Hand-over after visiting a maker of pick-and-place robots. Its robots load small machined parts on customers' lines. It wants a pneumatic parallel gripper with two fingers, single acting and normally open, so that one hose serves it and the part is let go when the air is off. It needs 20,000 a year, and our works cost has to stay under €40.

At 0.5 MPa each finger must press with 33 N anywhere in its travel, to carry 0.33 kg. The gripper must still close at 0.25 MPa and stand 0.7 MPa. Allow for 180 cycles a minute, in dry rooms at -10 to 60 °C. It must survive 147 N pulling a finger straight out of the gripper, or 66 N at a finger's tip, sideways or outward.

Limits without jaws: 95 mm long, 60 mm wide wherever the fingers stand, 32 mm thick, 270 g.

Their jaws, frames and switches exist, so these are fixed:
- Fingers: 10 +0/-0.05 mm wide, with two M4 threads right through along the travel, 5 and 14 mm from the tip. Inner faces at most 16.3 mm apart closed, at least 26.3 mm open.
- Broad faces: two M5 threads on each, 30 mm apart, 29 mm from the rear.
- Narrow sides: M5 air ports on one, 10 and 23 mm from the rear; on the other two M5 threads, 18.6 mm apart, 34.8 mm from the rear.
- Rear: a central recess, 3 mm deep, for a 21 mm spigot; a 4 mm pin 16.8 and 7.5 mm off centre; two M5 threads at opposite corners of 32 × 18 mm.
- Switches: magnetic, sliding in along the body, either 4 mm round or the kind for a 5.8 mm slot.

Our works machines, grinds, presses, moulds plastics and hardens steel. Suppliers nearby offer castings, forgings, extrusions, powder-metal parts, springs, rubber, coatings, sheet work, electronics and catalogue parts.

## Design

**From 33 N back to the cylinder**

Grip decides most of this gripper, so I start there. Two fingers at 33 N ask for 66 N. Because the fingers must open without air, a spring works against the piston all the way, and the seals drag as well.

For the drive I compare a wedge with a pair of bell-crank levers. A 45° wedge with a friction coefficient of 0.15 passes on (1 - 0.15)/(1 + 0.15) = 74 per cent of the piston's force. From the 80 N net that the cylinder worked out below leaves, that is 30 N per finger: too little. A slimmer wedge wins the force back with a longer stroke, but it still needs ground sliding slots in hardened parts, and the €40 speaks against those. Levers turn on plain shafts and can leave a mould nearly finished, so I take levers.

Their arms are 13 mm to the piston's line and 12.5 mm to the finger. At mid-stroke that multiplies force by 1.05, and I allow 15 per cent for friction. The piston must then supply 66/(1.05 × 0.85) = 74 N, plus 16 N for the spring and about 4 N for seals: 94 N, or 188 mm² at 0.5 MPa. A 16 mm bore with even an 8 mm rod has 151 mm². A 20 mm bore with a 12 mm rod has 201 mm² and gives 100 N.

Air acts on the rod side and pulls the piston back to close. The rod is as thick as 12 mm because the spring sits inside it: a 9.5 mm pocket, 18.5 mm deep from the rear, runs 9.8 mm into the rod and leaves a wall of 1.2 mm, or 0.85 mm under the bumper's groove. A 10 mm rod would have 0.25 mm left. The nested spring also keeps the body short.

**A spring that has to beat the seals**

The spring has 0.9 mm wire, 9 mm outside diameter, twelve active coils and a free length of 42 mm, which works out at 0.9 N/mm. Closed it is 21.2 mm long and pushes 18.7 N; open it pushes 13.6 N. O-rings on piston and rod would drag some 17 N by my estimate, and the fingers would stop partway open. Nitrile lip rings should drag about 4 N, which is still to be tested. At 0.25 MPa the piston pulls 50 N against 18.7 + 4 N, so it closes.

**Fingers that do not bind**

The jaws hold the part far out. A grip of 33 N at the tip acts 24.6 mm from the guide's line. On a plain slide with a foot 18.8 mm long, that makes a couple of roughly 65 N at each end, and 0.15 × 130 N = 19.5 N of friction. A lever push of 36 N would leave 36 × 33/52.5 = 23 N of grip, so the fingers run on balls.

Each finger has two rows of six 2.5 mm balls, 10.6 mm apart, without cage or return. A ball travels half as far as its finger, 2.65 mm, and six balls in an 18.8 mm foot leave 3.8 mm free. The raceways are gothic arches of 1.35 mm radius that touch each ball at four points, so one row takes load in every direction across the travel. Balls are picked in gauges 1 µm apart for 1 µm of preload. That removes play, yet lets the spring skid a row that has crept to its end.

Under 66 N outward at the tip, an end ball carries 66 × 24.6 × 7.75/336 = 37 N with the row evenly spread. The 336 mm² is the sum of the squared ball distances from the middle. Closed up, the balls leave 219 mm² and the end one carries 46 N. Guide and fingers are stainless 420, milled from flat bar, hardened right through and then ground. Contact pressure in a grip at 0.7 MPa I estimate at 2.2 GPa. That calls for about 55 HRC, which is near the top of this steel.

Stamped 0.6 mm plates on the ends of each foot keep the balls in, and the two inner ones meet as the closing stop. Welding could crack the hardened foot, so three small drive rivets hold each plate.

**Two levers on one pin**

Both inner arms reach a single 3 mm needle roller in the rod's slotted end. Each is 2.2 mm thick there and lies just off the middle plane, so one lever, turned over, serves both sides. The arms stand 95° apart. At 90° the fork would run about 0.6 mm into the guide when open; the extra 5° gives about 0.6 mm of clearance.

At 0.7 MPa the closed ball tip pushes with up to 69 N before lever friction, and the pin with 62 N. The fork's tines are the weakest spot: 1.58 mm wide, they bend at 62 × 1.0/0.91 = 68 MPa, or twice that if one finger alone meets the part. A cone, a ball and an offset blade would take several milling set-ups. At 40,000 a year I have them metal injection moulded, and grind only the pivot hole, tip and fork.

**One body, loaded from the rear**

A milled block would need six switch grooves cut into it. An extruded 6063 profile, 42 × 27.6 mm, brings them along, and at this volume its die costs little per piece. The wall between a round groove and the bore is 1.56 mm, where 0.7 MPa causes 0.7 × 10/1.56 = 4.5 MPa.

The piston goes in from the rear. The rod then runs in the body's own wall, with its seal in a groove there, and no separate rod cover can put it out of line. Bore and rod bearing get 25 µm of hard anodising and are polished. The head has at least 0.10 mm of play and the rod 0.05 mm, so the rod does most of the guiding; tilted in its play, the head can still touch the bore.

An acetal cap, held by a retaining ring, closes the bore. It carries only the spring, since the rear port just breathes. The 21 mm seat continues behind the ring as the customer's register. Each port leads to the bore through a 1.5 mm drilling beyond the seal's travel. The gripper has no cables of its own: one hose goes to the front port, and a rubber-bonded magnet on the piston works the switches.

**Putting it together and taking it apart**

Dowels and rod seal go into the body, then the piston with bumper, seal, magnet and pin. The levers enter from the sides; their shafts drop in and are locked by set screws from the front. Fingers with their balls are slid into the guide on the bench. That unit goes over the lever tips onto two dowels and takes four M3 × 12 screws. Spring, cap, ring and label come last.

For service, the guide comes off with both fingers in it, which also uncovers the set screws. With levers and piston out, the rod seal can be hooked from its groove.

**Check against the brief**

- Grip, 33 N: to be tested. I work out 36 N at mid-stroke and 38 to 39 N at the ends, but lever friction above 22 per cent would use up the margin.
- Payload, 0.33 kg: met if the grip is. At a friction of 0.2 the jaws hold 2 × 0.2 × 33 = 13 N against 3.2 N of weight, enough to lift at up to 30 m/s².
- Supply: closing at 0.25 MPa is met by calculation; at 0.7 MPa the body holds, with 4.5 MPa against a yield of about 170 MPa, but the raceways are to be tested.
- Opening without air: to be tested, as the spring's 13.6 N stands against a seal drag that I only estimate.
- 180 cycles a minute: to be tested. At 50 mm/s two strokes of 5.7 mm take 0.23 s of the 0.33 s, but the return hangs on the spring.
- 147 N pull: 12 N a ball on average and 19 N at the end of an evenly spread row, as the post stands 2.1 mm off the foot's middle. 66 N sideways: 66 × 24.6/10.6/6 = 26 N a ball, plus 66/12 = 5.5 N across. 66 N outward on one finger is held at 0.5 MPa, where the piston's 80 N net gives 84 N; with little or no air the finger backs onto the urethane bumper. The raceways are to be tested for dents.
- Temperature: to be tested, above all the lip seals at -10 °C.
- Size: met, at 84.8 mm long (limit 95), 50.6 mm wide with the fingers open (60) and 27.7 mm thick over the label (32).
- Mass: met, 240 g of the 270 g allowed.
- Jaw gap: not yet secured. Open it is 26.8 mm as drawn, 0.5 mm over the limit, but ±0.2 mm each on the bore's front end and the pin's place can take 0.7 mm. Closed it is 16.2 mm as drawn, only 0.1 mm inside the limit, and any error between a foot's end and its inner face counts twice: ±0.2 mm allows 16.6 mm. These general tolerances have to be tightened before release, and both gaps checked on the first article. The finger width is met, 9.96 to 10.00 mm.
- Frame threads, register and ports: met as given. The 4 mm pin hole has no allowance for the anodising, which closes it by 0.025 mm, so it has to be masked or reamed afterwards. So have the lever shafts' holes, which would keep only 0.005 mm of play. Switch grooves fit, at 4.3 mm for the round kind and 5.8 mm for the slot kind; switching points are to be tested.
- Cost: not costed. The extruded body, moulded levers, missing rod cover and identical left and right parts serve it, but all parts have to be priced against the €40 before release.

Some weak spots stay open. The guide is unsealed, so dust reaches the balls; it needs a cover unless the robot maker can rule dust out. Only 0.4 mm of steel stands outside the screw counterbores, though it carries no ball; if it cracks in the quench, they have to open to the flank. The raceways work close to what their hardness bears, so the arch has to be traced on the first article.

design.py (build123d, millimetres) builds the pieces and their assembly, and ends with product, the parts list, where each made piece names the folder of its shop programs. Its other words: bodies: what moves as one, the first standing still; joins: how the copies of a body hold; joints: a tree, each at 0 in the pose drawn; flexible: thin and springy; stops: copies that meet at the end of a range; loops: pins that close a linkage; springs: their two ends; order: each copy with the way it comes from, and how far; show: about six seconds of the product at work; stands: false if it is held, hung or bolted down; mounted: what a wall, door or bench holds; along: threaded on before the wire is fixed; part_of: the larger machine; yearly: how many are made in a year; spec: the ratings, loads, sizes and flows of such a product; drives: what moves each axis; tools: tool points with their payload; tolerances: datums, sizes and fits that matter, by piece.

FILE: design.py
"""Parallel air gripper, 20 mm bore, single acting, normally open; drawn closed, with air at port S.

x runs along the bore from the body's front face to the rear, y along the finger travel.
"""
from math import asin, cos, degrees, radians, sin, sqrt, tan

from build123d import *


# ---- Threads and holes
M3, M4, M5 = 3, 4, 5
PITCH = {M3: 0.5, M4: 0.7, M5: 0.8}
CORE = {M3: 2.5, M4: 3.3, M5: 4.3}
RUN_OUT = 2  # pitches of core hole under a blind thread
POINT = 140  # carbide drill
EDGE = 0.3  # edge break and lead-in
SEAL_LEAD = 30  # angle of the cones that seals pass
ANODISE_UM = 25  # on body and piston, which are drawn bare
GROWTH = ANODISE_UM / 1000  # of a diameter, as half of the coat builds up on each side

# ---- Body
BODY_L, BODY_W, BODY_T, BODY_R = 52.8, 42, 27.6, 0.4
AXIS_Z = BODY_T / 2
SWITCH_D, SWITCH_MOUTH, SWITCH_SINK, SWITCH_PITCH = 4.3, 3, 2, 14  # 4 mm round switches slide in the groove as extruded and anodised
SIDE_MOUTH, SIDE_LIP, SIDE_W, SIDE_DEPTH = 5.8, 4, 6.4, 8.3
SLOT_W, SLOT_DEPTH = 11, 13.4
MOUNT_X, MOUNT_PITCH = BODY_L - 29, 30  # M5 x 0.8
MOUNT_DEPTH, PORT_DEPTH = 8, 5
FLANK_X, FLANK_PITCH = 18, 18.6  # M5 x 0.8 in the far side
REAR_HOLES, REAR_DEPTH = [(-16, 9), (16, -9)], 10  # M5 x 0.8
LOCATOR_AT, LOCATOR_D, LOCATOR_DEPTH = (16.8, 7.5), 4, 4  # 4 H9 for an ISO 2338 pin
REAM_STOCK, REAM_ROOM = 0.2, 0.8  # the pilot under a blind reamed hole
PORT_S, PORT_O = (BODY_L - 23, 7.5), (BODY_L - 10, -7.5)  # M5 x 0.8 air ports
AIRWAY_D, AIRWAY_SHIFT, AIRWAY_DEPTH = 1.5, 1, 15  # drillings beyond the piston's travel
AIRWAYS = [(PORT_S[0] - AIRWAY_SHIFT, PORT_S[1] - AIRWAY_D / 2), (PORT_O[0] + AIRWAY_SHIFT, PORT_O[1] + AIRWAY_D / 2)]
PASSAGE_D = 13  # room for the rod's clevis
ROD_SIZE, BORE_SIZE, RECESS_SIZE = 12, 20, 21  # rod bearing H8, cylinder H7 and register H9, once anodised
ROD_BORE, BORE_D, RECESS_D = ROD_SIZE + GROWTH, BORE_SIZE + GROWTH, RECESS_SIZE + GROWTH
BORE_X, RECESS_X, RECESS_DEPTH = 28, 45.2, 3  # the register also seats the cap
CONE_RISE = (RECESS_D - BORE_D) / 2
CONE_L = CONE_RISE / tan(radians(SEAL_LEAD))
CLIP_T, CLIP_D, CLIP_GROOVE_W = 1, 22, 1.1  # DIN 472 21 x 1
CLIP_GROOVE_D = CLIP_D + GROWTH
CLIP_X = BODY_L - RECESS_DEPTH - CLIP_T
LABEL_L, LABEL_W, LABEL_T, LABEL_R, LABEL_X = 34.5, 9.4, 0.1, 0.5, 24.9

# ---- Guide
GUIDE_H, GUIDE_L, GUIDE_W, GUIDE_R, GUIDE_EDGE = 9.5, 50, 27.5, 0.5, 0.15
CHANNEL_W, FLOOR_T = 11.8, 5
FLUTE_L, FLUTE_D, FLUTE_DEPTH = 46, 2.5, 0.5  # round groove that marks the lower flank
FLUTE_H, FLUTE_Z = GUIDE_H / 2, FLUTE_DEPTH - (GUIDE_W + FLUTE_D) / 2
WINDOW_L, WINDOW_W, WINDOW_PITCH = 12, 6.6, 25
SCREW_PITCH_Y, SCREW_PITCH_Z, COUNTERBORE_D, COUNTERBORE_DEPTH = 36, 21, 5.7, 3.3  # ISO 4762 M3
SCREW_L, SCREW_HOLE_D, SCREW_THREAD = 12, 3.4, 7  # ISO 273 medium holes
DOWEL_D, DOWEL_L, DOWEL_OUT = 3, 8, 3  # two ISO 2338 m6 pins place the guide on the body
DOWEL_SEAT_D, DOWEL_SEAT_DEPTH = DOWEL_D - 0.02, DOWEL_L - DOWEL_OUT  # pressed into the body
DOWEL_HOLE_D, DOWEL_HOLE_DEPTH = DOWEL_D + 0.04, DOWEL_OUT + 0.5  # a slip fit in the guide
BALL_D, BALLS_IN_ROW, BALL_PITCH = 2.5, 6, 3.1  # the gaps of a row give it room to roll half the stroke
BALL_PRELOAD = 0.001  # across each ball, so light that the spring can skid a row that has crept; each finger's set is picked from grade 10 balls in gauges 0.001 apart
RACE_H, RACE_Z = 7.4, 5.3  # set in so far that 0.9 of steel stands between root and counterbore in the quench
RACE_R = 0.54 * BALL_D  # flanks of the gothic arch
RACE_FLANK = (BALL_D - BALL_PRELOAD) / 2  # from the ball's centre
RACE_SHIFT = (RACE_R - RACE_FLANK) / sqrt(2)  # of the flanks' centres, for contact at 45 degrees
RELIEF_R, RELIEF_AT, EDGE_RELIEF_AT = 0.75, 0.65, 0.72  # the wheel's run-out at the root and the edges

# ---- Fingers
GAP_CLOSED = 16.2  # 16.3 at most
GAP_OPEN = 26.8  # 26.3 at least
FINGER_STROKE = (GAP_OPEN - GAP_CLOSED) / 2
JAW_SEAT, JAW_SEAT_BAND = 10, 0.02  # the user's jaws fit a width of 10 +0/-0.05, so the whole band lies under size
POST_L, POST_T, FINGER_W, FINGER_R = 20.3, 8, JAW_SEAT - JAW_SEAT_BAND, 0.5
FOOT_L, FOOT_H, FOOT_LIFT = 18.8, 6.4, 0.3
SOLE_H = FLOOR_T + FOOT_LIFT  # the foot's underside, ahead of the body
JAW_HOLE_FIRST, JAW_HOLE_PITCH = 5, 9  # M4 x 0.7 for the user's jaws
SOCKET_D, SOCKET_DEPTH = 4.5, 4
STOPPER_T, STOPPER_H, STOPPER_HEEL, STOPPER_LOBE, STOPPER_R = 0.6, 6.3, 4.6, RACE_Z + 1.1, 0.5
RIVETS, RIVET_HEAD_D = [(-4.8, 0), (-1.9, 2.2), (-1.9, -2.2)], 1.6  # drive rivets, as a weld would crack the hardened foot
RIVET_D, RIVET_L, RIVET_SINK = 1.2, 3, 0.1  # over the knurl; the head lies below the stopper's face
RIVET_HOLE_D, RIVET_HOLE_DEPTH, RIVET_LEAD = 1.1, 3, 0.15  # the hard hole flattens the knurl's crests
STOPPER_HOLE_D, STOPPER_SINK_D = 1.25, RIVET_HEAD_D + 2 * RIVET_SINK  # countersunk at 90 degrees

# ---- Levers
PIVOT_X, PIVOT_Y, PIVOT_D = 5.5, 13, 4
SHAFT_D, SHAFT_L, SET_SCREW_L = PIVOT_D - 0.03, 27.4, 3  # locked by ISO 4026 M3
ARM_L, ARM_D, ARM_ROOT, NECK_D, NECK_AT = 12.5, 5.8, 5, 3.4, 10.5
TIP_D, TIP_FLAT = SOCKET_D - 0.04, 1.7
HUB_D, HUB_W, BOSS_D, BOSS_W = 8, 6, 6.5, SLOT_W - 0.3
FORK_LEAD, FORK_L, FORK_W, FORK_T, FORK_LIFT = 5, 15.2, 6.2, 2.2, 0.1
FORK_ROOT, FORK_SLOT, FORK_SLOT_FROM, FORK_R = 6, 3.05, 12.6, 0.6
DRAFT, GATE_FLAT = 1, 0.15
SWING = degrees(asin(FINGER_STROKE / 2 / ARM_L))  # each way from mid-stroke
TIP_X, TIP_Y = PIVOT_X - ARM_L * cos(radians(SWING)), PIVOT_Y - FINGER_STROKE / 2
PIN_X = PIVOT_X + PIVOT_Y * tan(radians(FORK_LEAD + SWING))
STROKE = PIN_X - PIVOT_X - PIVOT_Y * tan(radians(FORK_LEAD - SWING))

# ---- Places on a finger, from the mouth of its socket
FOOT_IN = STOPPER_T - TIP_Y
FOOT_OUT = FOOT_IN + FOOT_L
POST_IN = GAP_CLOSED / 2 - TIP_Y
POST_OUT = POST_IN + POST_T
FINGER_H = FOOT_H + POST_L
FOOT_RACE = SOLE_H - RACE_H
JAW_HOLES = [JAW_HOLE_FIRST - FINGER_H + k * JAW_HOLE_PITCH for k in range(2)]
FINGER_OUTLINE = [(0, FOOT_IN), (-FOOT_H, FOOT_IN), (-FOOT_H, POST_IN), (-FINGER_H, POST_IN),
                  (-FINGER_H, POST_OUT), (-FOOT_H, POST_OUT), (-FOOT_H, FOOT_OUT), (0, FOOT_OUT)]
STOPPER_HALF = [(0, STOPPER_HEEL), (FOOT_RACE, STOPPER_LOBE), (2 * FOOT_RACE, FINGER_W / 2), (-STOPPER_H, FINGER_W / 2)]
STOPPER_OUTLINE = STOPPER_HALF + [(x, -y) for x, y in reversed(STOPPER_HALF)]

# ---- Sliding seals: mini Y lip rings in JIS B 2406 glands P16 and P12, whose drag the spring overcomes
PISTON_GLAND_D, ROD_GLAND_D, LIP_GLAND_W = 16, 16, 3.2
ROD_GLAND_X = BORE_X - 2.5 - LIP_GLAND_W  # a groove in the body's own wall
LIP_SEAL_H, LIP_FLARE, LIP_T = 2.8, 0.2, 0.5

# ---- O-ring: bore, cord and the diameter of the gland's floor
CAP_SEAL, CAP_GLAND_D = (18, 1.5), 18.7
GLAND_W = 2  # for 1.5 cord

# ---- Piston, from the front face of its head
ROD_PLAY, HEAD_PLAY = 0.05, 0.1  # the least, once both mates are anodised
ROD_D, PISTON_D = ROD_SIZE - ROD_PLAY - GROWTH, BORE_SIZE - HEAD_PLAY - GROWTH
BUMPER_D, BUMPER_BORE, BUMPER_T = 15, 11.2, 1.5
PISTON_X = BORE_X + BUMPER_T + STROKE
LAND, GROOVE_PLAY = 1, 0.2
MAGNET_D, MAGNET_BORE, MAGNET_T, MAGNET_LIP_D = 19, 15, 2.5, 16.6
MAGNET_AT = 2 * LAND + LIP_GLAND_W
HEAD_L = MAGNET_AT + MAGNET_T + LAND
PISTON_GROOVES = {  # start, floor diameter, width
    "bumper": (-BUMPER_T - GROOVE_PLAY, BUMPER_BORE, BUMPER_T + GROOVE_PLAY),
    "seal": (LAND, PISTON_GLAND_D, LIP_GLAND_W),
    "magnet": (MAGNET_AT, MAGNET_BORE, MAGNET_T + GROOVE_PLAY),
}
PIN_D, PIN_L, PIN_HOLE_D, PIN_AT = 3, 9.8, 2.97, PIN_X - PISTON_X  # DIN 5402 needle roller
ROD_NOSE, ROD_SLOT_W, ROD_SLOT_DEPTH, ROD_LEAD = 3.3, 5, 7.8, 0.8
ROD_END = PIN_AT - ROD_NOSE
POCKET_D, POCKET_DEPTH = 9.5, 18.5

# ---- Rear cap and spring
CAP_D, CAP_L, CAP_FLOOR, CAP_HOLLOW_D, CAP_NOSE_D = RECESS_SIZE - 0.1, 4.2, 2.2, 15.6, BORE_SIZE - 0.1
CAP_RIB_T, CAP_RIB_H, CAP_R = 1.2, 1.5, 0.6  # the spring's seat
CAP_X, CAP_LAND = CLIP_X - CAP_L, (CAP_L - GLAND_W) / 2
SPRING_WIRE, SPRING_D, SPRING_COILS, SPRING_FREE = 0.9, 9, 12, 42  # 14 N open, 19 N closed
SPRING_X = PISTON_X + HEAD_L - POCKET_DEPTH
SPRING_L = CLIP_X - CAP_FLOOR - SPRING_X

# ---- Hole patterns in the body's front face, (y, z)
SIDES = (1, -1)
SCREWS = [(a * SCREW_PITCH_Y / 2, b * SCREW_PITCH_Z / 2) for a in SIDES for b in SIDES]
SET_SCREWS = [(s * PIVOT_Y, s * SCREW_PITCH_Z / 2) for s in SIDES]
DOWELS = [(0, s * SCREW_PITCH_Z / 2) for s in SIDES]


def turned(profile, plane=Plane.XY):
    """The solid that (radius, height) points sweep about the plane's normal."""
    with BuildPart() as solid:
        with BuildSketch(Plane(plane.origin, plane.x_dir, -plane.y_dir)):
            Polygon(*profile, align=None)
        revolve(axis=Axis(plane.origin, plane.z_dir))
    return solid.part


def hole(at, inward, *steps, point=POINT, lead=EDGE):
    """The room of a countersunk hole of (diameter, depth) steps that ends in a drill's point."""
    radius = steps[0][0] / 2
    profile, top = [(0, 0), (radius + lead, 0)] if lead else [(0, 0)], lead
    for diameter, depth in steps:
        radius = diameter / 2
        profile += [(radius, top), (radius, depth)]
        top = depth
    return turned(profile + [(0, top + radius / tan(radians(point / 2)))], Plane(at, z_dir=inward))


def tapped(at, inward, size, depth, point=POINT):
    """The room of a blind thread and its core hole."""
    return hole(at, inward, (size, depth), (CORE[size], depth + RUN_OUT * PITCH[size]), point=point)


def reamed(at, inward, size, depth):
    """The room of a blind hole that is reamed or ground, and of its pilot."""
    return hole(at, inward, (size, depth), (round(size - REAM_STOCK, 1), depth + REAM_ROOM))


def body_section():
    """The extruded profile, with four round and two square switch grooves."""
    with BuildSketch() as section:
        Rectangle(BODY_W, BODY_T)
        with GridLocations(BODY_W - SIDE_LIP, 0, 2, 1):
            Rectangle(SIDE_LIP, SIDE_MOUTH, mode=Mode.SUBTRACT)
        fillet([v for v in section.vertices() if abs(v.X) > BODY_W / 2 - BODY_R], BODY_R)
        with GridLocations(BODY_W - SIDE_LIP - SIDE_DEPTH, 0, 2, 1):
            RectangleRounded(SIDE_DEPTH - SIDE_LIP, SIDE_W, (SIDE_W - SIDE_MOUTH) / 2, mode=Mode.SUBTRACT)
        with GridLocations(SWITCH_PITCH, BODY_T - 2 * SWITCH_SINK, 2, 2):
            Circle(SWITCH_D / 2, mode=Mode.SUBTRACT)
        with GridLocations(SWITCH_PITCH, BODY_T - SWITCH_SINK, 2, 2):
            Rectangle(SWITCH_MOUTH, SWITCH_SINK, mode=Mode.SUBTRACT)
    return section.sketch


def raceways(x):
    """The section of both ball tracks: two gothic arches, one in each mate, that touch a ball at four points."""
    with BuildSketch() as track:
        Circle(BALL_D)
        for a in SIDES:
            for b in SIDES:
                with Locations((a * RACE_SHIFT, b * RACE_SHIFT)):
                    Circle(RACE_R, mode=Mode.INTERSECT)
        for at, start in ((RELIEF_AT, 90), (EDGE_RELIEF_AT, 0)):
            with PolarLocations(at, 2, start):
                Circle(RELIEF_R)
    with BuildSketch() as section:
        with Locations(*[(x, s * RACE_Z) for s in SIDES]):
            add(track.sketch)
    return section.sketch


def make_body():
    gland_end, groove_end = ROD_GLAND_X + LIP_GLAND_W, CLIP_X + CLIP_T
    with BuildPart() as body:
        with BuildSketch(Plane.YZ):
            add(body_section())
        extrude(amount=BODY_L)
        # lever slot
        Box(SLOT_DEPTH, BODY_W, SLOT_W, align=(Align.MIN, Align.CENTER, Align.CENTER), mode=Mode.SUBTRACT)
        # passage for the clevis
        add(hole((0, 0, 0), (1, 0, 0), (PASSAGE_D, SLOT_DEPTH), lead=0), mode=Mode.SUBTRACT)
        # rod bearing with its gland, bore, cap seat and ring groove
        add(turned([(0, 0), (ROD_BORE / 2, 0), (ROD_BORE / 2, ROD_GLAND_X), (ROD_GLAND_D / 2, ROD_GLAND_X),
                    (ROD_GLAND_D / 2, gland_end), (ROD_BORE / 2, gland_end),
                    (ROD_BORE / 2, BORE_X - CONE_L), (ROD_BORE / 2 + CONE_RISE, BORE_X), (BORE_D / 2, BORE_X),
                    (BORE_D / 2, RECESS_X - CONE_L), (RECESS_D / 2, RECESS_X),
                    (RECESS_D / 2, groove_end - CLIP_GROOVE_W), (CLIP_GROOVE_D / 2, groove_end - CLIP_GROOVE_W),
                    (CLIP_GROOVE_D / 2, groove_end), (RECESS_D / 2, groove_end),
                    (RECESS_D / 2, BODY_L - EDGE), (RECESS_D / 2 + EDGE, BODY_L), (0, BODY_L)], Plane.YZ), mode=Mode.SUBTRACT)
        # broad faces: lever shafts, and mounting threads whose cores run right through
        for up in SIDES:
            for side in SIDES:
                add(hole((PIVOT_X, side * PIVOT_Y, up * AXIS_Z), (0, 0, -up), (PIVOT_D, AXIS_Z), lead=EDGE / 2), mode=Mode.SUBTRACT)
                add(hole((MOUNT_X, side * MOUNT_PITCH / 2, up * AXIS_Z), (0, 0, -up), (M5, MOUNT_DEPTH), (CORE[M5], AXIS_Z)), mode=Mode.SUBTRACT)
        # port side
        for (x, z), (air_x, air_z) in zip((PORT_S, PORT_O), AIRWAYS):
            add(tapped((x, -BODY_W / 2, z), (0, 1, 0), M5, PORT_DEPTH, point=180), mode=Mode.SUBTRACT)
            add(hole((air_x, -BODY_W / 2, air_z), (0, 1, 0), (AIRWAY_D, AIRWAY_DEPTH), lead=0), mode=Mode.SUBTRACT)
        # far side
        for side in SIDES:
            add(tapped((FLANK_X, BODY_W / 2, side * FLANK_PITCH / 2), (0, -1, 0), M5, MOUNT_DEPTH), mode=Mode.SUBTRACT)
        # rear face
        for place in REAR_HOLES:
            add(tapped((BODY_L, *place), (-1, 0, 0), M5, REAR_DEPTH), mode=Mode.SUBTRACT)
        add(reamed((BODY_L, *LOCATOR_AT), (-1, 0, 0), LOCATOR_D, LOCATOR_DEPTH), mode=Mode.SUBTRACT)
        # front face
        for place in SCREWS:
            add(tapped((0, *place), (1, 0, 0), M3, SCREW_THREAD), mode=Mode.SUBTRACT)
        for place in SET_SCREWS:
            add(hole((0, *place), (1, 0, 0), (M3, PIVOT_X)), mode=Mode.SUBTRACT)
        for place in DOWELS:
            add(reamed((0, *place), (1, 0, 0), DOWEL_SEAT_D, DOWEL_SEAT_DEPTH), mode=Mode.SUBTRACT)
    return body.part


def make_guide():
    """The origin lies in the middle of the face that seats on the body."""
    with BuildPart() as guide:
        with BuildSketch(Plane.YZ):
            RectangleRounded(GUIDE_L, GUIDE_W, GUIDE_R)
        extrude(amount=-GUIDE_H)
        chamfer(guide.faces().sort_by(Axis.X)[0].edges() + guide.faces().sort_by(Axis.X)[-1].edges(), GUIDE_EDGE)
        # channel and raceways
        with BuildSketch(Plane.XZ):
            wall = [(-FLOOR_T, CHANNEL_W / 2), (GUIDE_EDGE - GUIDE_H, CHANNEL_W / 2), (-GUIDE_H, CHANNEL_W / 2 + GUIDE_EDGE)]
            channel = Polygon(*wall, *[(x, -z) for x, z in reversed(wall)], align=None)
            fillet(channel.vertices().group_by(Axis.X)[-1], GUIDE_R)
            add(raceways(-RACE_H))
        extrude(amount=GUIDE_L / 2, both=True, mode=Mode.SUBTRACT)
        # flank groove
        with BuildSketch(Plane((-FLUTE_H, 0, FLUTE_Z))):
            SlotCenterToCenter(FLUTE_L, FLUTE_D, rotation=90)
            split(bisect_by=Plane.YZ)
        revolve(axis=Axis((-FLUTE_H, 0, FLUTE_Z), (0, 1, 0)), mode=Mode.SUBTRACT)
        # lever windows
        with BuildSketch(Plane.YZ):
            with GridLocations(WINDOW_PITCH, 0, 2, 1):
                SlotOverall(WINDOW_L, WINDOW_W)
        extrude(amount=-FLOOR_T, mode=Mode.SUBTRACT)
        with Locations(*[Plane((-GUIDE_H, *place), z_dir=(-1, 0, 0)) for place in SCREWS]):
            CounterBoreHole(SCREW_HOLE_D / 2, COUNTERBORE_D / 2, COUNTERBORE_DEPTH)
        for place in DOWELS:
            add(reamed((0, *place), (-1, 0, 0), DOWEL_HOLE_D, DOWEL_HOLE_DEPTH), mode=Mode.SUBTRACT)
    return guide.part


def make_finger():
    """The origin lies in the mouth of the lever's socket."""
    with BuildPart() as finger:
        with BuildSketch() as outline:
            Polygon(*reversed(FINGER_OUTLINE), align=None)
            fillet(outline.vertices(), FINGER_R)
        extrude(amount=FINGER_W / 2, both=True)
        chamfer(finger.faces().sort_by(Axis.Z)[0].edges() + finger.faces().sort_by(Axis.Z)[-1].edges(), EDGE)
        with BuildSketch(Plane.XZ):
            add(raceways(FOOT_RACE))
        extrude(amount=FOOT_L, both=True, mode=Mode.SUBTRACT)
        add(reamed((0, 0, 0), (-1, 0, 0), SOCKET_D, SOCKET_DEPTH), mode=Mode.SUBTRACT)
        for x in JAW_HOLES:
            for y, inward in ((POST_IN, 1), (POST_OUT, -1)):
                add(hole((x, y, 0), (0, inward, 0), (M4, POST_T / 2)), mode=Mode.SUBTRACT)
        for x, z in RIVETS:
            for y, inward in ((FOOT_IN, 1), (FOOT_OUT, -1)):
                add(hole((x, y, z), (0, inward, 0), (RIVET_HOLE_D, RIVET_HOLE_DEPTH), lead=RIVET_LEAD), mode=Mode.SUBTRACT)
    return finger.part


def make_ball_stopper():
    """Its lobes close the raceways; three countersunk rivets place it on the foot and hold it."""
    with BuildPart() as stopper:
        with BuildSketch() as blank:
            Polygon(*STOPPER_OUTLINE, align=None)
            fillet(blank.vertices(), STOPPER_R)
        extrude(amount=STOPPER_T)
        with Locations(*[(*place, STOPPER_T) for place in RIVETS]):
            CounterSinkHole(STOPPER_HOLE_D / 2, STOPPER_SINK_D / 2, counter_sink_angle=90)
    return stopper.part


def rivet_profile(shank):
    """The head's top lies on z = 0, the knurled shank below."""
    head_r, shank_r = RIVET_HEAD_D / 2, shank / 2
    return [(0, -RIVET_L), (shank_r - RIVET_LEAD, -RIVET_L), (shank_r, EDGE - RIVET_L), (shank_r, shank_r - head_r), (head_r, 0), (0, 0)]


def make_stopper_rivet():
    with BuildPart() as rivet:
        with BuildSketch(Plane.XZ):
            Polygon(*rivet_profile(RIVET_D), align=None)
        revolve(axis=Axis.Z)
    return rivet.part


def make_lever(stock=0.0):
    """A bell crank about z: the ball arm along -x, the fork near -y. stock: left for grinding."""
    tip_r = TIP_D / 2 + stock
    fork = Plane.XY.rotated((0, 0, FORK_LEAD - 90))
    with BuildPart() as lever:
        # ball arm
        with BuildSketch():
            with Locations((-ARM_L, 0)):
                Circle(tip_r)
            Polygon((0, 0), (0, ARM_D / 2), (-ARM_ROOT, ARM_D / 2), (-NECK_AT, NECK_D / 2), (-ARM_L, NECK_D / 2), (-ARM_L, 0), align=None)
            Rectangle(ARM_L + TIP_FLAT, ARM_D, align=(Align.MAX, Align.MIN), mode=Mode.INTERSECT)
        revolve(axis=Axis.X)
        # hub and thrust bosses
        Cylinder(HUB_D / 2, HUB_W)
        split(bisect_by=Plane.XZ.offset(GATE_FLAT - HUB_D / 2))
        for side in SIDES:
            with BuildSketch(Plane((0, 0, side * HUB_W / 2), z_dir=(0, 0, side))):
                Circle(BOSS_D / 2)
            extrude(amount=(BOSS_W - HUB_W) / 2, taper=DRAFT)
        # inner arm: full thickness at the root, half where it laps its mate
        with BuildSketch(fork):
            Rectangle(FORK_ROOT, FORK_W, align=(Align.MIN, Align.CENTER))
        extrude(amount=FORK_LIFT + FORK_T, both=True)
        with BuildSketch(fork.offset(FORK_LIFT)) as blade:
            Rectangle(FORK_L, FORK_W, align=(Align.MIN, Align.CENTER))
            with Locations((FORK_SLOT_FROM, 0)):
                Circle(FORK_SLOT / 2, mode=Mode.SUBTRACT)
                Rectangle(FORK_L, FORK_SLOT - 2 * stock, align=(Align.MIN, Align.CENTER), mode=Mode.SUBTRACT)
            fillet(blade.vertices().group_by(Axis.X)[-1], FORK_R)
        extrude(amount=FORK_T)
        fillet(lever.edges().sort_by_distance(fork.from_local_coords((FORK_ROOT, 0, FORK_LIFT)))[0], 2 * FORK_R)
        for side in SIDES:
            add(hole((0, 0, side * BOSS_W / 2), (0, 0, -side), (PIVOT_D - 2 * stock, BOSS_W / 2), lead=EDGE + stock), mode=Mode.SUBTRACT)
    return lever.part


def make_pin(diameter, length):
    with BuildPart() as pin:
        Cylinder(diameter / 2, length, align=(Align.CENTER, Align.CENTER, Align.MIN))
        chamfer(pin.edges().filter_by(GeomType.CIRCLE), EDGE)
    return pin.part


def make_ring(outside, bore, length):
    with BuildPart() as ring:
        with BuildSketch():
            Circle(outside / 2)
            Circle(bore / 2, mode=Mode.SUBTRACT)
        extrude(amount=length)
    return ring.part


def make_lever_shaft():
    return make_pin(SHAFT_D, SHAFT_L)


def make_piston():
    """Along z: the rod below zero, the head above."""
    rod_r, head_r, lip_r = ROD_D / 2, PISTON_D / 2, MAGNET_LIP_D / 2
    with BuildPart() as piston:
        add(turned([(0, ROD_END), (rod_r - ROD_LEAD * tan(radians(SEAL_LEAD)), ROD_END), (rod_r, ROD_END + ROD_LEAD),
                    (rod_r, 0), (head_r - EDGE, 0), (head_r, EDGE), (head_r, MAGNET_AT),
                    (lip_r, MAGNET_AT), (lip_r, HEAD_L - EDGE), (lip_r - EDGE, HEAD_L), (0, HEAD_L)]))
        for z, floor, width in PISTON_GROOVES.values():
            add(Pos(0, 0, z) * make_ring(BORE_D, floor, width), mode=Mode.SUBTRACT)
        # spring pocket
        add(hole((0, 0, HEAD_L), (0, 0, -1), (POCKET_D, POCKET_DEPTH), point=180), mode=Mode.SUBTRACT)
        # clevis for both forks
        with Locations((0, 0, ROD_END + ROD_SLOT_DEPTH / 2)):
            Box(ROD_SLOT_W, ROD_BORE, ROD_SLOT_DEPTH, mode=Mode.SUBTRACT)
        with Locations((0, 0, PIN_AT)):
            Cylinder(PIN_HOLE_D / 2, ROD_BORE, rotation=(0, 90, 0), mode=Mode.SUBTRACT)
    return piston.part


def make_bumper():
    return make_ring(BUMPER_D, BUMPER_BORE, BUMPER_T)


def make_opening_spring():
    return make_ring(SPRING_D, SPRING_D - 2 * SPRING_WIRE, SPRING_L)


def make_rear_cap():
    """A shallow cup, open toward the piston at z = 0."""
    depth = CAP_L - CAP_FLOOR
    nose = (CAP_D - CAP_NOSE_D) / 2 / tan(radians(SEAL_LEAD))
    with BuildPart() as cap:
        add(turned([(0, 0), (CAP_NOSE_D / 2, 0), (CAP_D / 2, nose), (CAP_D / 2, CAP_L), (0, CAP_L)]))
        with BuildSketch():
            Circle(CAP_HOLLOW_D / 2)
        extrude(amount=depth, taper=DRAFT, mode=Mode.SUBTRACT)
        # rib round the spring's end
        inner, outer, lean = POCKET_D / 2, POCKET_D / 2 + CAP_RIB_T, CAP_RIB_H * tan(radians(DRAFT))
        add(turned([(inner, depth), (inner + lean, depth - CAP_RIB_H), (outer - lean, depth - CAP_RIB_H), (outer, depth)]))
        fillet(cap.edges().filter_by_position(Axis.Z, depth, depth).filter_by(GeomType.CIRCLE).sort_by(SortBy.RADIUS)[1:], CAP_R)
        # gland
        add(Pos(0, 0, CAP_LAND) * make_ring(RECESS_D, CAP_GLAND_D, GLAND_W), mode=Mode.SUBTRACT)
        fillet(cap.edges(Select.LAST).filter_by(GeomType.CIRCLE).group_by(SortBy.RADIUS)[0], EDGE)
    return cap.part


def make_label():
    with BuildPart() as label:
        with BuildSketch():
            RectangleRounded(LABEL_L, LABEL_W, LABEL_R)
        extrude(amount=LABEL_T)
    return label.part


# ---- Bought parts
def make_guide_screw():
    head_d, head_h, key, key_depth = 5.5, 3, 2.5, 1.65  # ISO 4762 M3
    with BuildPart() as screw:
        add(turned([(0, -SCREW_L), (M3 / 2 - EDGE, -SCREW_L), (M3 / 2, EDGE - SCREW_L), (M3 / 2, 0),
                    (head_d / 2, 0), (head_d / 2, head_h - EDGE), (head_d / 2 - EDGE, head_h), (0, head_h)]))
        with BuildSketch(Plane.XY.offset(head_h)):
            RegularPolygon(key / 2, 6, major_radius=False)
        extrude(amount=-key_depth, mode=Mode.SUBTRACT)
    return screw.part


def make_set_screw():
    key, key_depth = 1.5, 1.2  # ISO 4026 M3
    with BuildPart() as screw:
        add(turned([(0, -SET_SCREW_L), (M3 / 2 - EDGE, -SET_SCREW_L), (M3 / 2, EDGE - SET_SCREW_L), (M3 / 2, 0), (0, 0)]))
        with BuildSketch():
            RegularPolygon(key / 2, 6, major_radius=False)
        extrude(amount=-key_depth, mode=Mode.SUBTRACT)
    return screw.part


def make_ball():
    with BuildPart() as ball:
        Sphere(BALL_D / 2)
    return ball.part


def make_o_ring(bore, cord):
    with BuildPart() as ring:
        Torus((bore + cord) / 2, cord / 2)
    return ring.part


def make_lip_seal(bore, outside):
    """The heel stands on z = 0; the lips, drawn free, face the pressure."""
    middle, half = (bore + outside) / 4, (outside - bore) / 4
    side = [(half - LIP_FLARE, 0), (half - LIP_FLARE, LIP_SEAL_H / 2 - LIP_FLARE), (half + LIP_FLARE, LIP_SEAL_H - LIP_FLARE), (half + LIP_FLARE - LIP_T, LIP_SEAL_H)]
    with BuildPart() as seal:
        with BuildSketch(Plane.XZ):
            Polygon(*[(middle + r, z) for r, z in side], (middle, LIP_SEAL_H / 2), *[(middle - r, z) for r, z in reversed(side)], align=None)
        revolve(axis=Axis.Z)
    return seal.part


def make_retaining_ring():
    back, ends, lug_d, eye_d, opening = 2.4, 1.3, 4, 2, 32  # DIN 472 21 x 1, seated
    out_r = CLIP_D / 2
    with BuildPart() as ring:
        with BuildSketch():
            Circle(out_r)
            with Locations(((back - ends) / 2, 0)):
                Circle(out_r - (back + ends) / 2, mode=Mode.SUBTRACT)
            Polygon((0, 0), *[(out_r, -s * out_r * tan(radians(opening))) for s in SIDES], align=None, mode=Mode.SUBTRACT)
            with PolarLocations((RECESS_SIZE - lug_d) / 2, 2, -opening, 4 * opening):
                Circle(lug_d / 2)
                Circle(eye_d / 2, mode=Mode.SUBTRACT)
        extrude(amount=CLIP_T)
    return ring.part


def along_bore(x, y=0, z=0, way=1):
    """Lays a piece's z along the bore, toward the rear or (way = -1) the fingers."""
    return Location((x, y, AXIS_Z + z), (0, way * 90, 0))


CENTRE = Location((0, 0, AXIS_Z))
HALVES = [CENTRE, CENTRE * Rot(180, 0, 0)]  # far and near lever, finger and all that they carry
BALL_ROW = [STOPPER_T + FOOT_L / 2 + (k - (BALLS_IN_ROW - 1) / 2) * BALL_PITCH for k in range(BALLS_IN_ROW)]
FOOT_ENDS = [half * Location((-SOLE_H, TIP_Y + y, 0), (turn, 0, 0)) for half in HALVES for y, turn in ((FOOT_IN, 90), (FOOT_OUT, -90))]

if __name__ == "__main__":
    finger, stopper, lever, shaft, ball = make_finger(), make_ball_stopper(), make_lever(), make_lever_shaft(), make_ball()
    screw, set_screw, rivet, dowel = make_guide_screw(), make_set_screw(), make_stopper_rivet(), make_pin(DOWEL_D, DOWEL_L)
    assembly = Compound(children=[
        CENTRE * make_body(),  # Body-1
        CENTRE * make_guide(),  # Guide-1
        *[half * Location((-SOLE_H, TIP_Y, 0)) * finger for half in HALVES],  # Finger
        *[end * stopper for end in FOOT_ENDS],  # Ball stopper
        *[end * Location((*place, STOPPER_T - RIVET_SINK)) * rivet for end in FOOT_ENDS for place in RIVETS],  # Stopper rivet
        *[half * Location((-RACE_H, y, s * RACE_Z)) * ball for half in HALVES for s in SIDES for y in BALL_ROW],  # Ball
        *[half * Location((PIVOT_X, PIVOT_Y, 0), (0, 0, SWING)) * lever for half in HALVES],  # Lever
        *[half * Location((PIVOT_X, PIVOT_Y, -SHAFT_L / 2)) * shaft for half in HALVES],  # Lever shaft
        *[along_bore(PIVOT_X - SHAFT_D / 2 - SET_SCREW_L, y, z, -1) * set_screw for y, z in SET_SCREWS],  # Set screw, thread lock
        *[along_bore(COUNTERBORE_DEPTH - GUIDE_H, y, z, -1) * screw for y, z in SCREWS],  # Guide screw, thread lock
        *[along_bore(-DOWEL_OUT, y, z) * dowel for y, z in DOWELS],  # Guide dowel
        along_bore(ROD_GLAND_X) * make_lip_seal(ROD_SIZE, ROD_GLAND_D),  # Rod seal-1
        along_bore(PISTON_X) * make_piston(),  # Piston-1
        along_bore(PISTON_X - BUMPER_T) * make_bumper(),  # Bumper-1
        along_bore(PISTON_X + LAND + LIP_GLAND_W, way=-1) * make_lip_seal(PISTON_GLAND_D, BORE_SIZE),  # Piston seal-1
        along_bore(PISTON_X + MAGNET_AT) * make_ring(MAGNET_D, MAGNET_BORE, MAGNET_T),  # Magnet ring-1
        Location((PIN_X, 0, AXIS_Z - PIN_L / 2)) * make_pin(PIN_D, PIN_L),  # Rod pin-1
        along_bore(SPRING_X) * make_opening_spring(),  # Opening spring-1
        along_bore(CAP_X) * make_rear_cap(),  # Rear cap-1
        along_bore(CAP_X + CAP_LAND + GLAND_W / 2) * make_o_ring(*CAP_SEAL),  # Cap O-ring-1
        along_bore(CLIP_X) * make_retaining_ring(),  # Retaining ring-1
        Location((LABEL_X, 0, BODY_T)) * make_label(),  # Label-1
    ])


def copies(name, first, last):
    return [f"{name}-{k}" for k in range(first, last + 1)]


def o_ring(size):
    return {"bought": "ORING {}x{}".format(*size), "material": "rubber NBR", "finish": "black rubber"}


def lip_seal(bore, outside):
    return {"bought": f"pneumatic lip seal, mini Y ring {bore} x {outside} x {LIP_SEAL_H}", "material": "rubber NBR", "finish": "black rubber", "grams": 0.2}


def race_flanks(x, outward):
    """The four ground flanks lie within what the gauges of the balls take up."""
    contact = RACE_FLANK / sqrt(2)
    return [{"at": [x + a * contact, 0, b * (RACE_Z + outward * contact)], "position": 0.01, "ra": 0.2} for a in SIDES for b in SIDES]


def finger_group(name, k, way):
    """Finger k, which opens toward way: both stoppers are riveted on first, then grease holds the balls in its raceways."""
    steps = [{"put": [f"Finger-{k}"]}]
    for n, side in ((2 * k - 1, -way), (2 * k, way)):
        steps += [{"put": [f"Ball stopper-{n}"], "from": [0, side, 0], "travel": 5},
                  {"put": copies("Stopper rivet", len(RIVETS) * (n - 1) + 1, len(RIVETS) * n), "from": [0, side, 0], "travel": 6}]
    for n, side in ((2 * k - 1, way), (2 * k, -way)):
        steps += [{"put": [ball], "from": [0, 0, side], "travel": 5} for ball in copies("Ball", BALLS_IN_ROW * (n - 1) + 1, BALLS_IN_ROW * n)]
    return {"group": name, "steps": steps}


FAR_RIVETS, NEAR_RIVETS = copies("Stopper rivet", 1, 2 * len(RIVETS)), copies("Stopper rivet", 2 * len(RIVETS) + 1, 4 * len(RIVETS))
FAR_BALLS, NEAR_BALLS = copies("Ball", 1, 2 * BALLS_IN_ROW), copies("Ball", 2 * BALLS_IN_ROW + 1, 4 * BALLS_IN_ROW)
HANDS = {"far": 1, "near": -1}
FORK_WAY = {hand: [-sin(radians(FORK_LEAD + SWING)), s * cos(radians(FORK_LEAD + SWING)), 0] for hand, s in HANDS.items()}
GRIP_X = -SOLE_H - FINGER_H
REAR, FRONT, ABOVE = [1, 0, 0], [-1, 0, 0], [0, 0, 1]

product = {
    "name": "Pneumatic parallel finger gripper, 20 mm bore, single acting",
    "yearly": 20000,
    "pieces": {
        "Body": {"folder": "body", "material": "aluminium 6063-T6", "finish": "anodised aluminium"},
        "Guide": {"folder": "guide", "material": "stainless steel 420", "finish": "steel"},
        "Finger": {"folder": "finger", "material": "stainless steel 420", "finish": "steel"},
        "Ball stopper": {"folder": "ball_stopper", "material": "stainless steel 304", "finish": "stainless steel"},
        "Stopper rivet": {"folder": "stopper_rivet", "material": "stainless steel 304", "finish": "blackened steel"},
        "Lever": {"folder": "lever", "material": "stainless steel 420", "finish": "steel"},
        "Lever shaft": {"folder": "lever_shaft", "material": "stainless steel 420", "finish": "blackened steel"},
        "Piston": {"folder": "piston", "material": "aluminium 6061-T6", "finish": "anodised aluminium"},
        "Bumper": {"folder": "bumper", "material": "TPU", "finish": "#d8b25a plastic"},
        "Opening spring": {"folder": "opening_spring", "material": "stainless steel 304", "finish": "stainless steel"},  # spring-hard wire
        "Rear cap": {"folder": "rear_cap", "material": "acetal (POM)", "finish": "black plastic"},
        "Label": {"folder": "label", "material": "PET", "finish": "white plastic"},
        "Ball": {"bought": f"BALL {BALL_D}"},
        "Guide screw, thread lock": {"bought": f"ISO4762 M3x{SCREW_L}", "finish": "stainless steel"},
        "Set screw, thread lock": {"bought": f"ISO4026 M3x{SET_SCREW_L}"},
        "Guide dowel": {"bought": f"ISO2338 {DOWEL_D}x{DOWEL_L}", "finish": "stainless steel"},
        "Rod pin": {"bought": f"needle roller DIN 5402 {PIN_D} x {PIN_L} G2, hardened and ground", "material": "bearing steel 100Cr6", "finish": "steel", "grams": 0.5},
        "Magnet ring": {"bought": f"rubber-bonded ferrite ring magnet {MAGNET_D} x {MAGNET_BORE} x {MAGNET_T}", "material": "rubber NBR", "finish": "#3a302c plastic", "grams": 1},  # NBR filled with ferrite
        "Piston seal": lip_seal(PISTON_GLAND_D, BORE_SIZE),
        "Rod seal": lip_seal(ROD_SIZE, ROD_GLAND_D),
        "Cap O-ring": o_ring(CAP_SEAL),
        "Retaining ring": {"bought": "internal circlip DIN 472 21 x 1", "material": "spring steel", "finish": "blackened steel", "grams": 0.9, "flexible": True},
    },
    "bodies": {
        "body": ["Body-1", "Guide-1"],
        "piston": ["Piston-1", "Bumper-1", "Piston seal-1", "Magnet ring-1", "Rod pin-1"],
        "far lever": ["Lever-1"],
        "near lever": ["Lever-2"],
        "far finger": ["Finger-1", *copies("Ball stopper", 1, 2), *FAR_RIVETS, *FAR_BALLS],
        "near finger": ["Finger-2", *copies("Ball stopper", 3, 4), *NEAR_RIVETS, *NEAR_BALLS],
    },
    "joins": [
        *[[rivet, "Finger-1", "press"] for rivet in FAR_RIVETS],
        *[[rivet, "Finger-2", "press"] for rivet in NEAR_RIVETS],
        *[[dowel, "Body-1", "press"] for dowel in copies("Guide dowel", 1, 2)],
        ["Rod pin-1", "Piston-1", "press"],
        ["Retaining ring-1", "Body-1", "snap"],  # sprung into its groove with pliers
        ["Label-1", "Body-1", "glue"],  # self-adhesive
    ],
    "joints": [
        {"name": "piston", "type": "slide", "on": "body", "moves": "piston", "at": [PISTON_X, 0, AXIS_Z], "axis": FRONT, "range": [0, STROKE]},
        *[{"name": f"{hand} lever", "type": "hinge", "on": "body", "moves": f"{hand} lever",
           "at": [PIVOT_X, s * PIVOT_Y, AXIS_Z], "axis": [0, 0, -s], "range": [0, 2 * SWING]} for hand, s in HANDS.items()],
        *[{"name": f"{hand} finger", "type": "slide", "on": "body", "moves": f"{hand} finger",
           "at": [-RACE_H, s * TIP_Y, AXIS_Z], "axis": [0, s, 0], "range": [0, FINGER_STROKE]} for hand, s in HANDS.items()],
    ],
    "loops": [
        *[{"type": "slot", "between": [f"{hand} lever", "piston"], "at": [PIN_X, 0, AXIS_Z + s * (FORK_LIFT + FORK_T / 2)],
           "axis": ABOVE, "along": FORK_WAY[hand]} for hand, s in HANDS.items()],
        # A ball that slides in a round socket
        *[{"type": "slot", "between": [f"{hand} finger", f"{hand} lever"], "at": [TIP_X, s * TIP_Y, AXIS_Z],
           "axis": ABOVE, "along": FRONT} for hand, s in HANDS.items()],
    ],
    "stops": [
        {"joint": "piston", "at": 0, "between": ["Ball stopper-1", "Ball stopper-3"]},
        {"joint": "piston", "at": STROKE, "between": ["Bumper-1", "Body-1"]},
    ],
    "springs": [{"copy": "Opening spring-1", "from": ["body", [SPRING_X + SPRING_L, 0, AXIS_Z]], "to": ["piston", [SPRING_X, 0, AXIS_Z]]}],
    # Supply: air at port S, 0.25 to 0.7 MPa, on the piston's annulus. Port O only breathes. No electrics.
    # rated and peak: at 0.5 and 0.7 MPa, before the spring and the seals take their share.
    "drives": [{"joint": "piston", "by": ["Body-1", "Piston-1"], "rated": 100, "peak": 140, "speed": 50, "brake": False}],
    "tools": [{"on": "Finger-1", "at": [GRIP_X, GAP_CLOSED / 2, AXIS_Z], "payload_kg": 0.33}],  # both fingers share the load
    # Bore, rod, seals, raceways and the levers' bearings are greased as they go together (lithium soap, NLGI 2).
    "order": [
        {"put": ["Body-1"]},
        {"put": copies("Guide dowel", 1, 2), "from": FRONT, "travel": 10},
        {"put": ["Rod seal-1"], "from": REAR, "travel": 35},  # folded into its groove
        {"group": "piston", "steps": [
            {"put": ["Piston-1"]},
            {"put": ["Bumper-1"], "from": FRONT, "travel": 35},
            {"put": ["Piston seal-1"], "from": REAR, "travel": 12},
            {"put": ["Magnet ring-1"], "from": REAR, "travel": 8},
            {"put": ["Rod pin-1"], "from": ABOVE, "travel": 16}]},
        {"put": ["@piston"], "from": REAR, "travel": 52},
        {"put": ["Lever-1"], "from": FORK_WAY["far"], "travel": 30},
        {"put": ["Lever shaft-1"], "from": ABOVE, "travel": 32},
        {"put": ["Lever-2"], "from": FORK_WAY["near"], "travel": 30},
        {"put": ["Lever shaft-2"], "from": ABOVE, "travel": 32},
        {"put": copies("Set screw, thread lock", 1, 2), "from": FRONT, "travel": 14},
        {"group": "finger unit", "steps": [
            {"put": ["Guide-1"]},
            finger_group("far finger", 1, HANDS["far"]),
            {"put": ["@far finger"], "from": [0, 1, 0], "travel": 30},
            finger_group("near finger", 2, HANDS["near"]),
            {"put": ["@near finger"], "from": [0, -1, 0], "travel": 30}]},
        {"put": ["@finger unit"], "from": FRONT, "travel": 15},
        {"put": copies("Guide screw, thread lock", 1, 4), "from": FRONT, "travel": 40},
        {"put": ["Opening spring-1"], "from": REAR, "travel": 35},
        {"group": "rear cap", "steps": [{"put": ["Rear cap-1"]}, {"put": ["Cap O-ring-1"], "from": FRONT, "travel": 6}]},
        {"put": ["@rear cap"], "from": REAR, "travel": 14},
        {"put": ["Retaining ring-1"], "from": REAR, "travel": 8},
        {"put": ["Label-1"], "from": ABOVE, "travel": 5},
    ],
    "show": [
        {"move": {"piston": STROKE}, "seconds": 1},
        {"move": {"piston": 2}, "seconds": 0.8},
        {"move": {"piston": 2}, "seconds": 1},
        {"move": {"piston": STROKE}, "seconds": 0.8},
        {"move": {"piston": 0}, "seconds": 1.2},
        {"move": {"piston": STROKE}, "seconds": 0.5},
        {"move": {"piston": 0}, "seconds": 0.5},
    ],
    # The bands of body and piston hold before anodising, which brings them onto the finished sizes.
    "tolerances": {
        "Body": {"general": "ISO 2768-mK", "datums": [[0, SWITCH_PITCH / 2, SLOT_W / 2 + 1], [BODY_L - RECESS_DEPTH / 2, 0, RECESS_D / 2]], "features": [
            *[{"at": [x, 0, RECESS_D / 2], "size": "H9"} for x in (BODY_L - RECESS_DEPTH / 2, CAP_X + CAP_L / 2)],
            {"at": [PISTON_X, 0, BORE_D / 2], "size": "H7", "position": 0.02, "ra": 0.4},
            *[{"at": [x, 0, ROD_BORE / 2], "size": "H8", "position": 0.02, "ra": 0.4} for x in (ROD_GLAND_X - 1, ROD_GLAND_X + LIP_GLAND_W + 1)],
            {"at": [ROD_GLAND_X + LIP_GLAND_W / 2, 0, ROD_GLAND_D / 2], "size": "H10", "position": 0.05},
            *[{"at": [DOWEL_SEAT_DEPTH / 2, *place], "size": "H7", "position": 0.015} for place in DOWELS]]},
        "Piston": {"general": "ISO 2768-mK", "datums": [[0, (BUMPER_D + PISTON_D) / 4, 0], [0, ROD_D / 2, ROD_END / 2]], "features": [
            {"at": [0, ROD_D / 2, ROD_END / 2], "size": "h7", "ra": 0.4},
            {"at": [0, PISTON_GLAND_D / 2, LAND + LIP_GLAND_W / 2], "size": "h10"},
            {"at": [0, PISTON_D / 2, MAGNET_AT - LAND / 2], "size": "h8", "position": 0.02}]},
        "Guide": {"general": "ISO 2768-fH", "datums": [[0, 0, 0], *[[-DOWEL_OUT / 2, *place] for place in DOWELS]], "features": [
            *[{"at": [-DOWEL_OUT / 2, *place], "size": "JS6", "position": 0.01} for place in DOWELS],
            *[{"at": [COUNTERBORE_DEPTH / 2 - GUIDE_H, *place], "position": 0.1} for place in SCREWS],
            *race_flanks(-RACE_H, 1)]},
        "Finger": {"general": "ISO 2768-mK", "datums": [[JAW_HOLES[0], 0, -FINGER_W / 2]], "features": [
            {"at": [JAW_HOLES[0], 0, FINGER_W / 2], "place": JAW_SEAT_BAND},
            *[{"at": [x, y, z], "size": [0, 0.04]} for x, z in RIVETS for y in (FOOT_IN + RIVET_L / 2, FOOT_OUT - RIVET_L / 2)],
            *race_flanks(FOOT_RACE, -1)]},
    },
    "stands": False,
    "mounted": ["Body-1"],
    "part_of": "pick-and-place robot",
    "spec": {
        "size": [84.8, 50, 27.6],
        "grams": 240,
        "celsius": [-10, 60],
        "mates": [["Body-1", "M5"], ["Finger-1", "M4"], ["Finger-2", "M4"]],
        "work": [{"drive": "piston", "by": "fluid", "out": f"{hand} finger", "travel": FINGER_STROKE, "newtons": 2 * 33, "rated": 100} for hand in HANDS],
        "loads": [
            {"in": "Body-1", "bar": 7},
            {"on": "Finger-1", "newtons": 147, "way": FRONT, "at": [GRIP_X, (GAP_CLOSED + POST_T) / 2, AXIS_Z]},
            {"on": "Finger-2", "newtons": 66, "way": [0, 0, -1], "at": [GRIP_X, -(GAP_CLOSED + POST_T) / 2, AXIS_Z]},
            {"on": "Finger-2", "newtons": 66, "way": [0, -1, 0], "at": [GRIP_X, -GAP_CLOSED / 2, AXIS_Z]},
        ],
        # Each passage ends in its chamber, and the air leaves the way it came
        "flows": [
            {"of": "air", "bar": 7, "in": [PORT_S[0], 1 - BODY_W / 2, AXIS_Z + PORT_S[1]], "out": [PORT_S[0], -(BORE_D + ROD_D) / 4, AXIS_Z], "bore": 1.2},
            {"of": "air", "bar": 0, "in": [PORT_O[0], 1 - BODY_W / 2, AXIS_Z + PORT_O[1]], "out": [CAP_X, -(BORE_D + PIVOT_D) / 4, AXIS_Z], "bore": 1},
        ],
    },
}
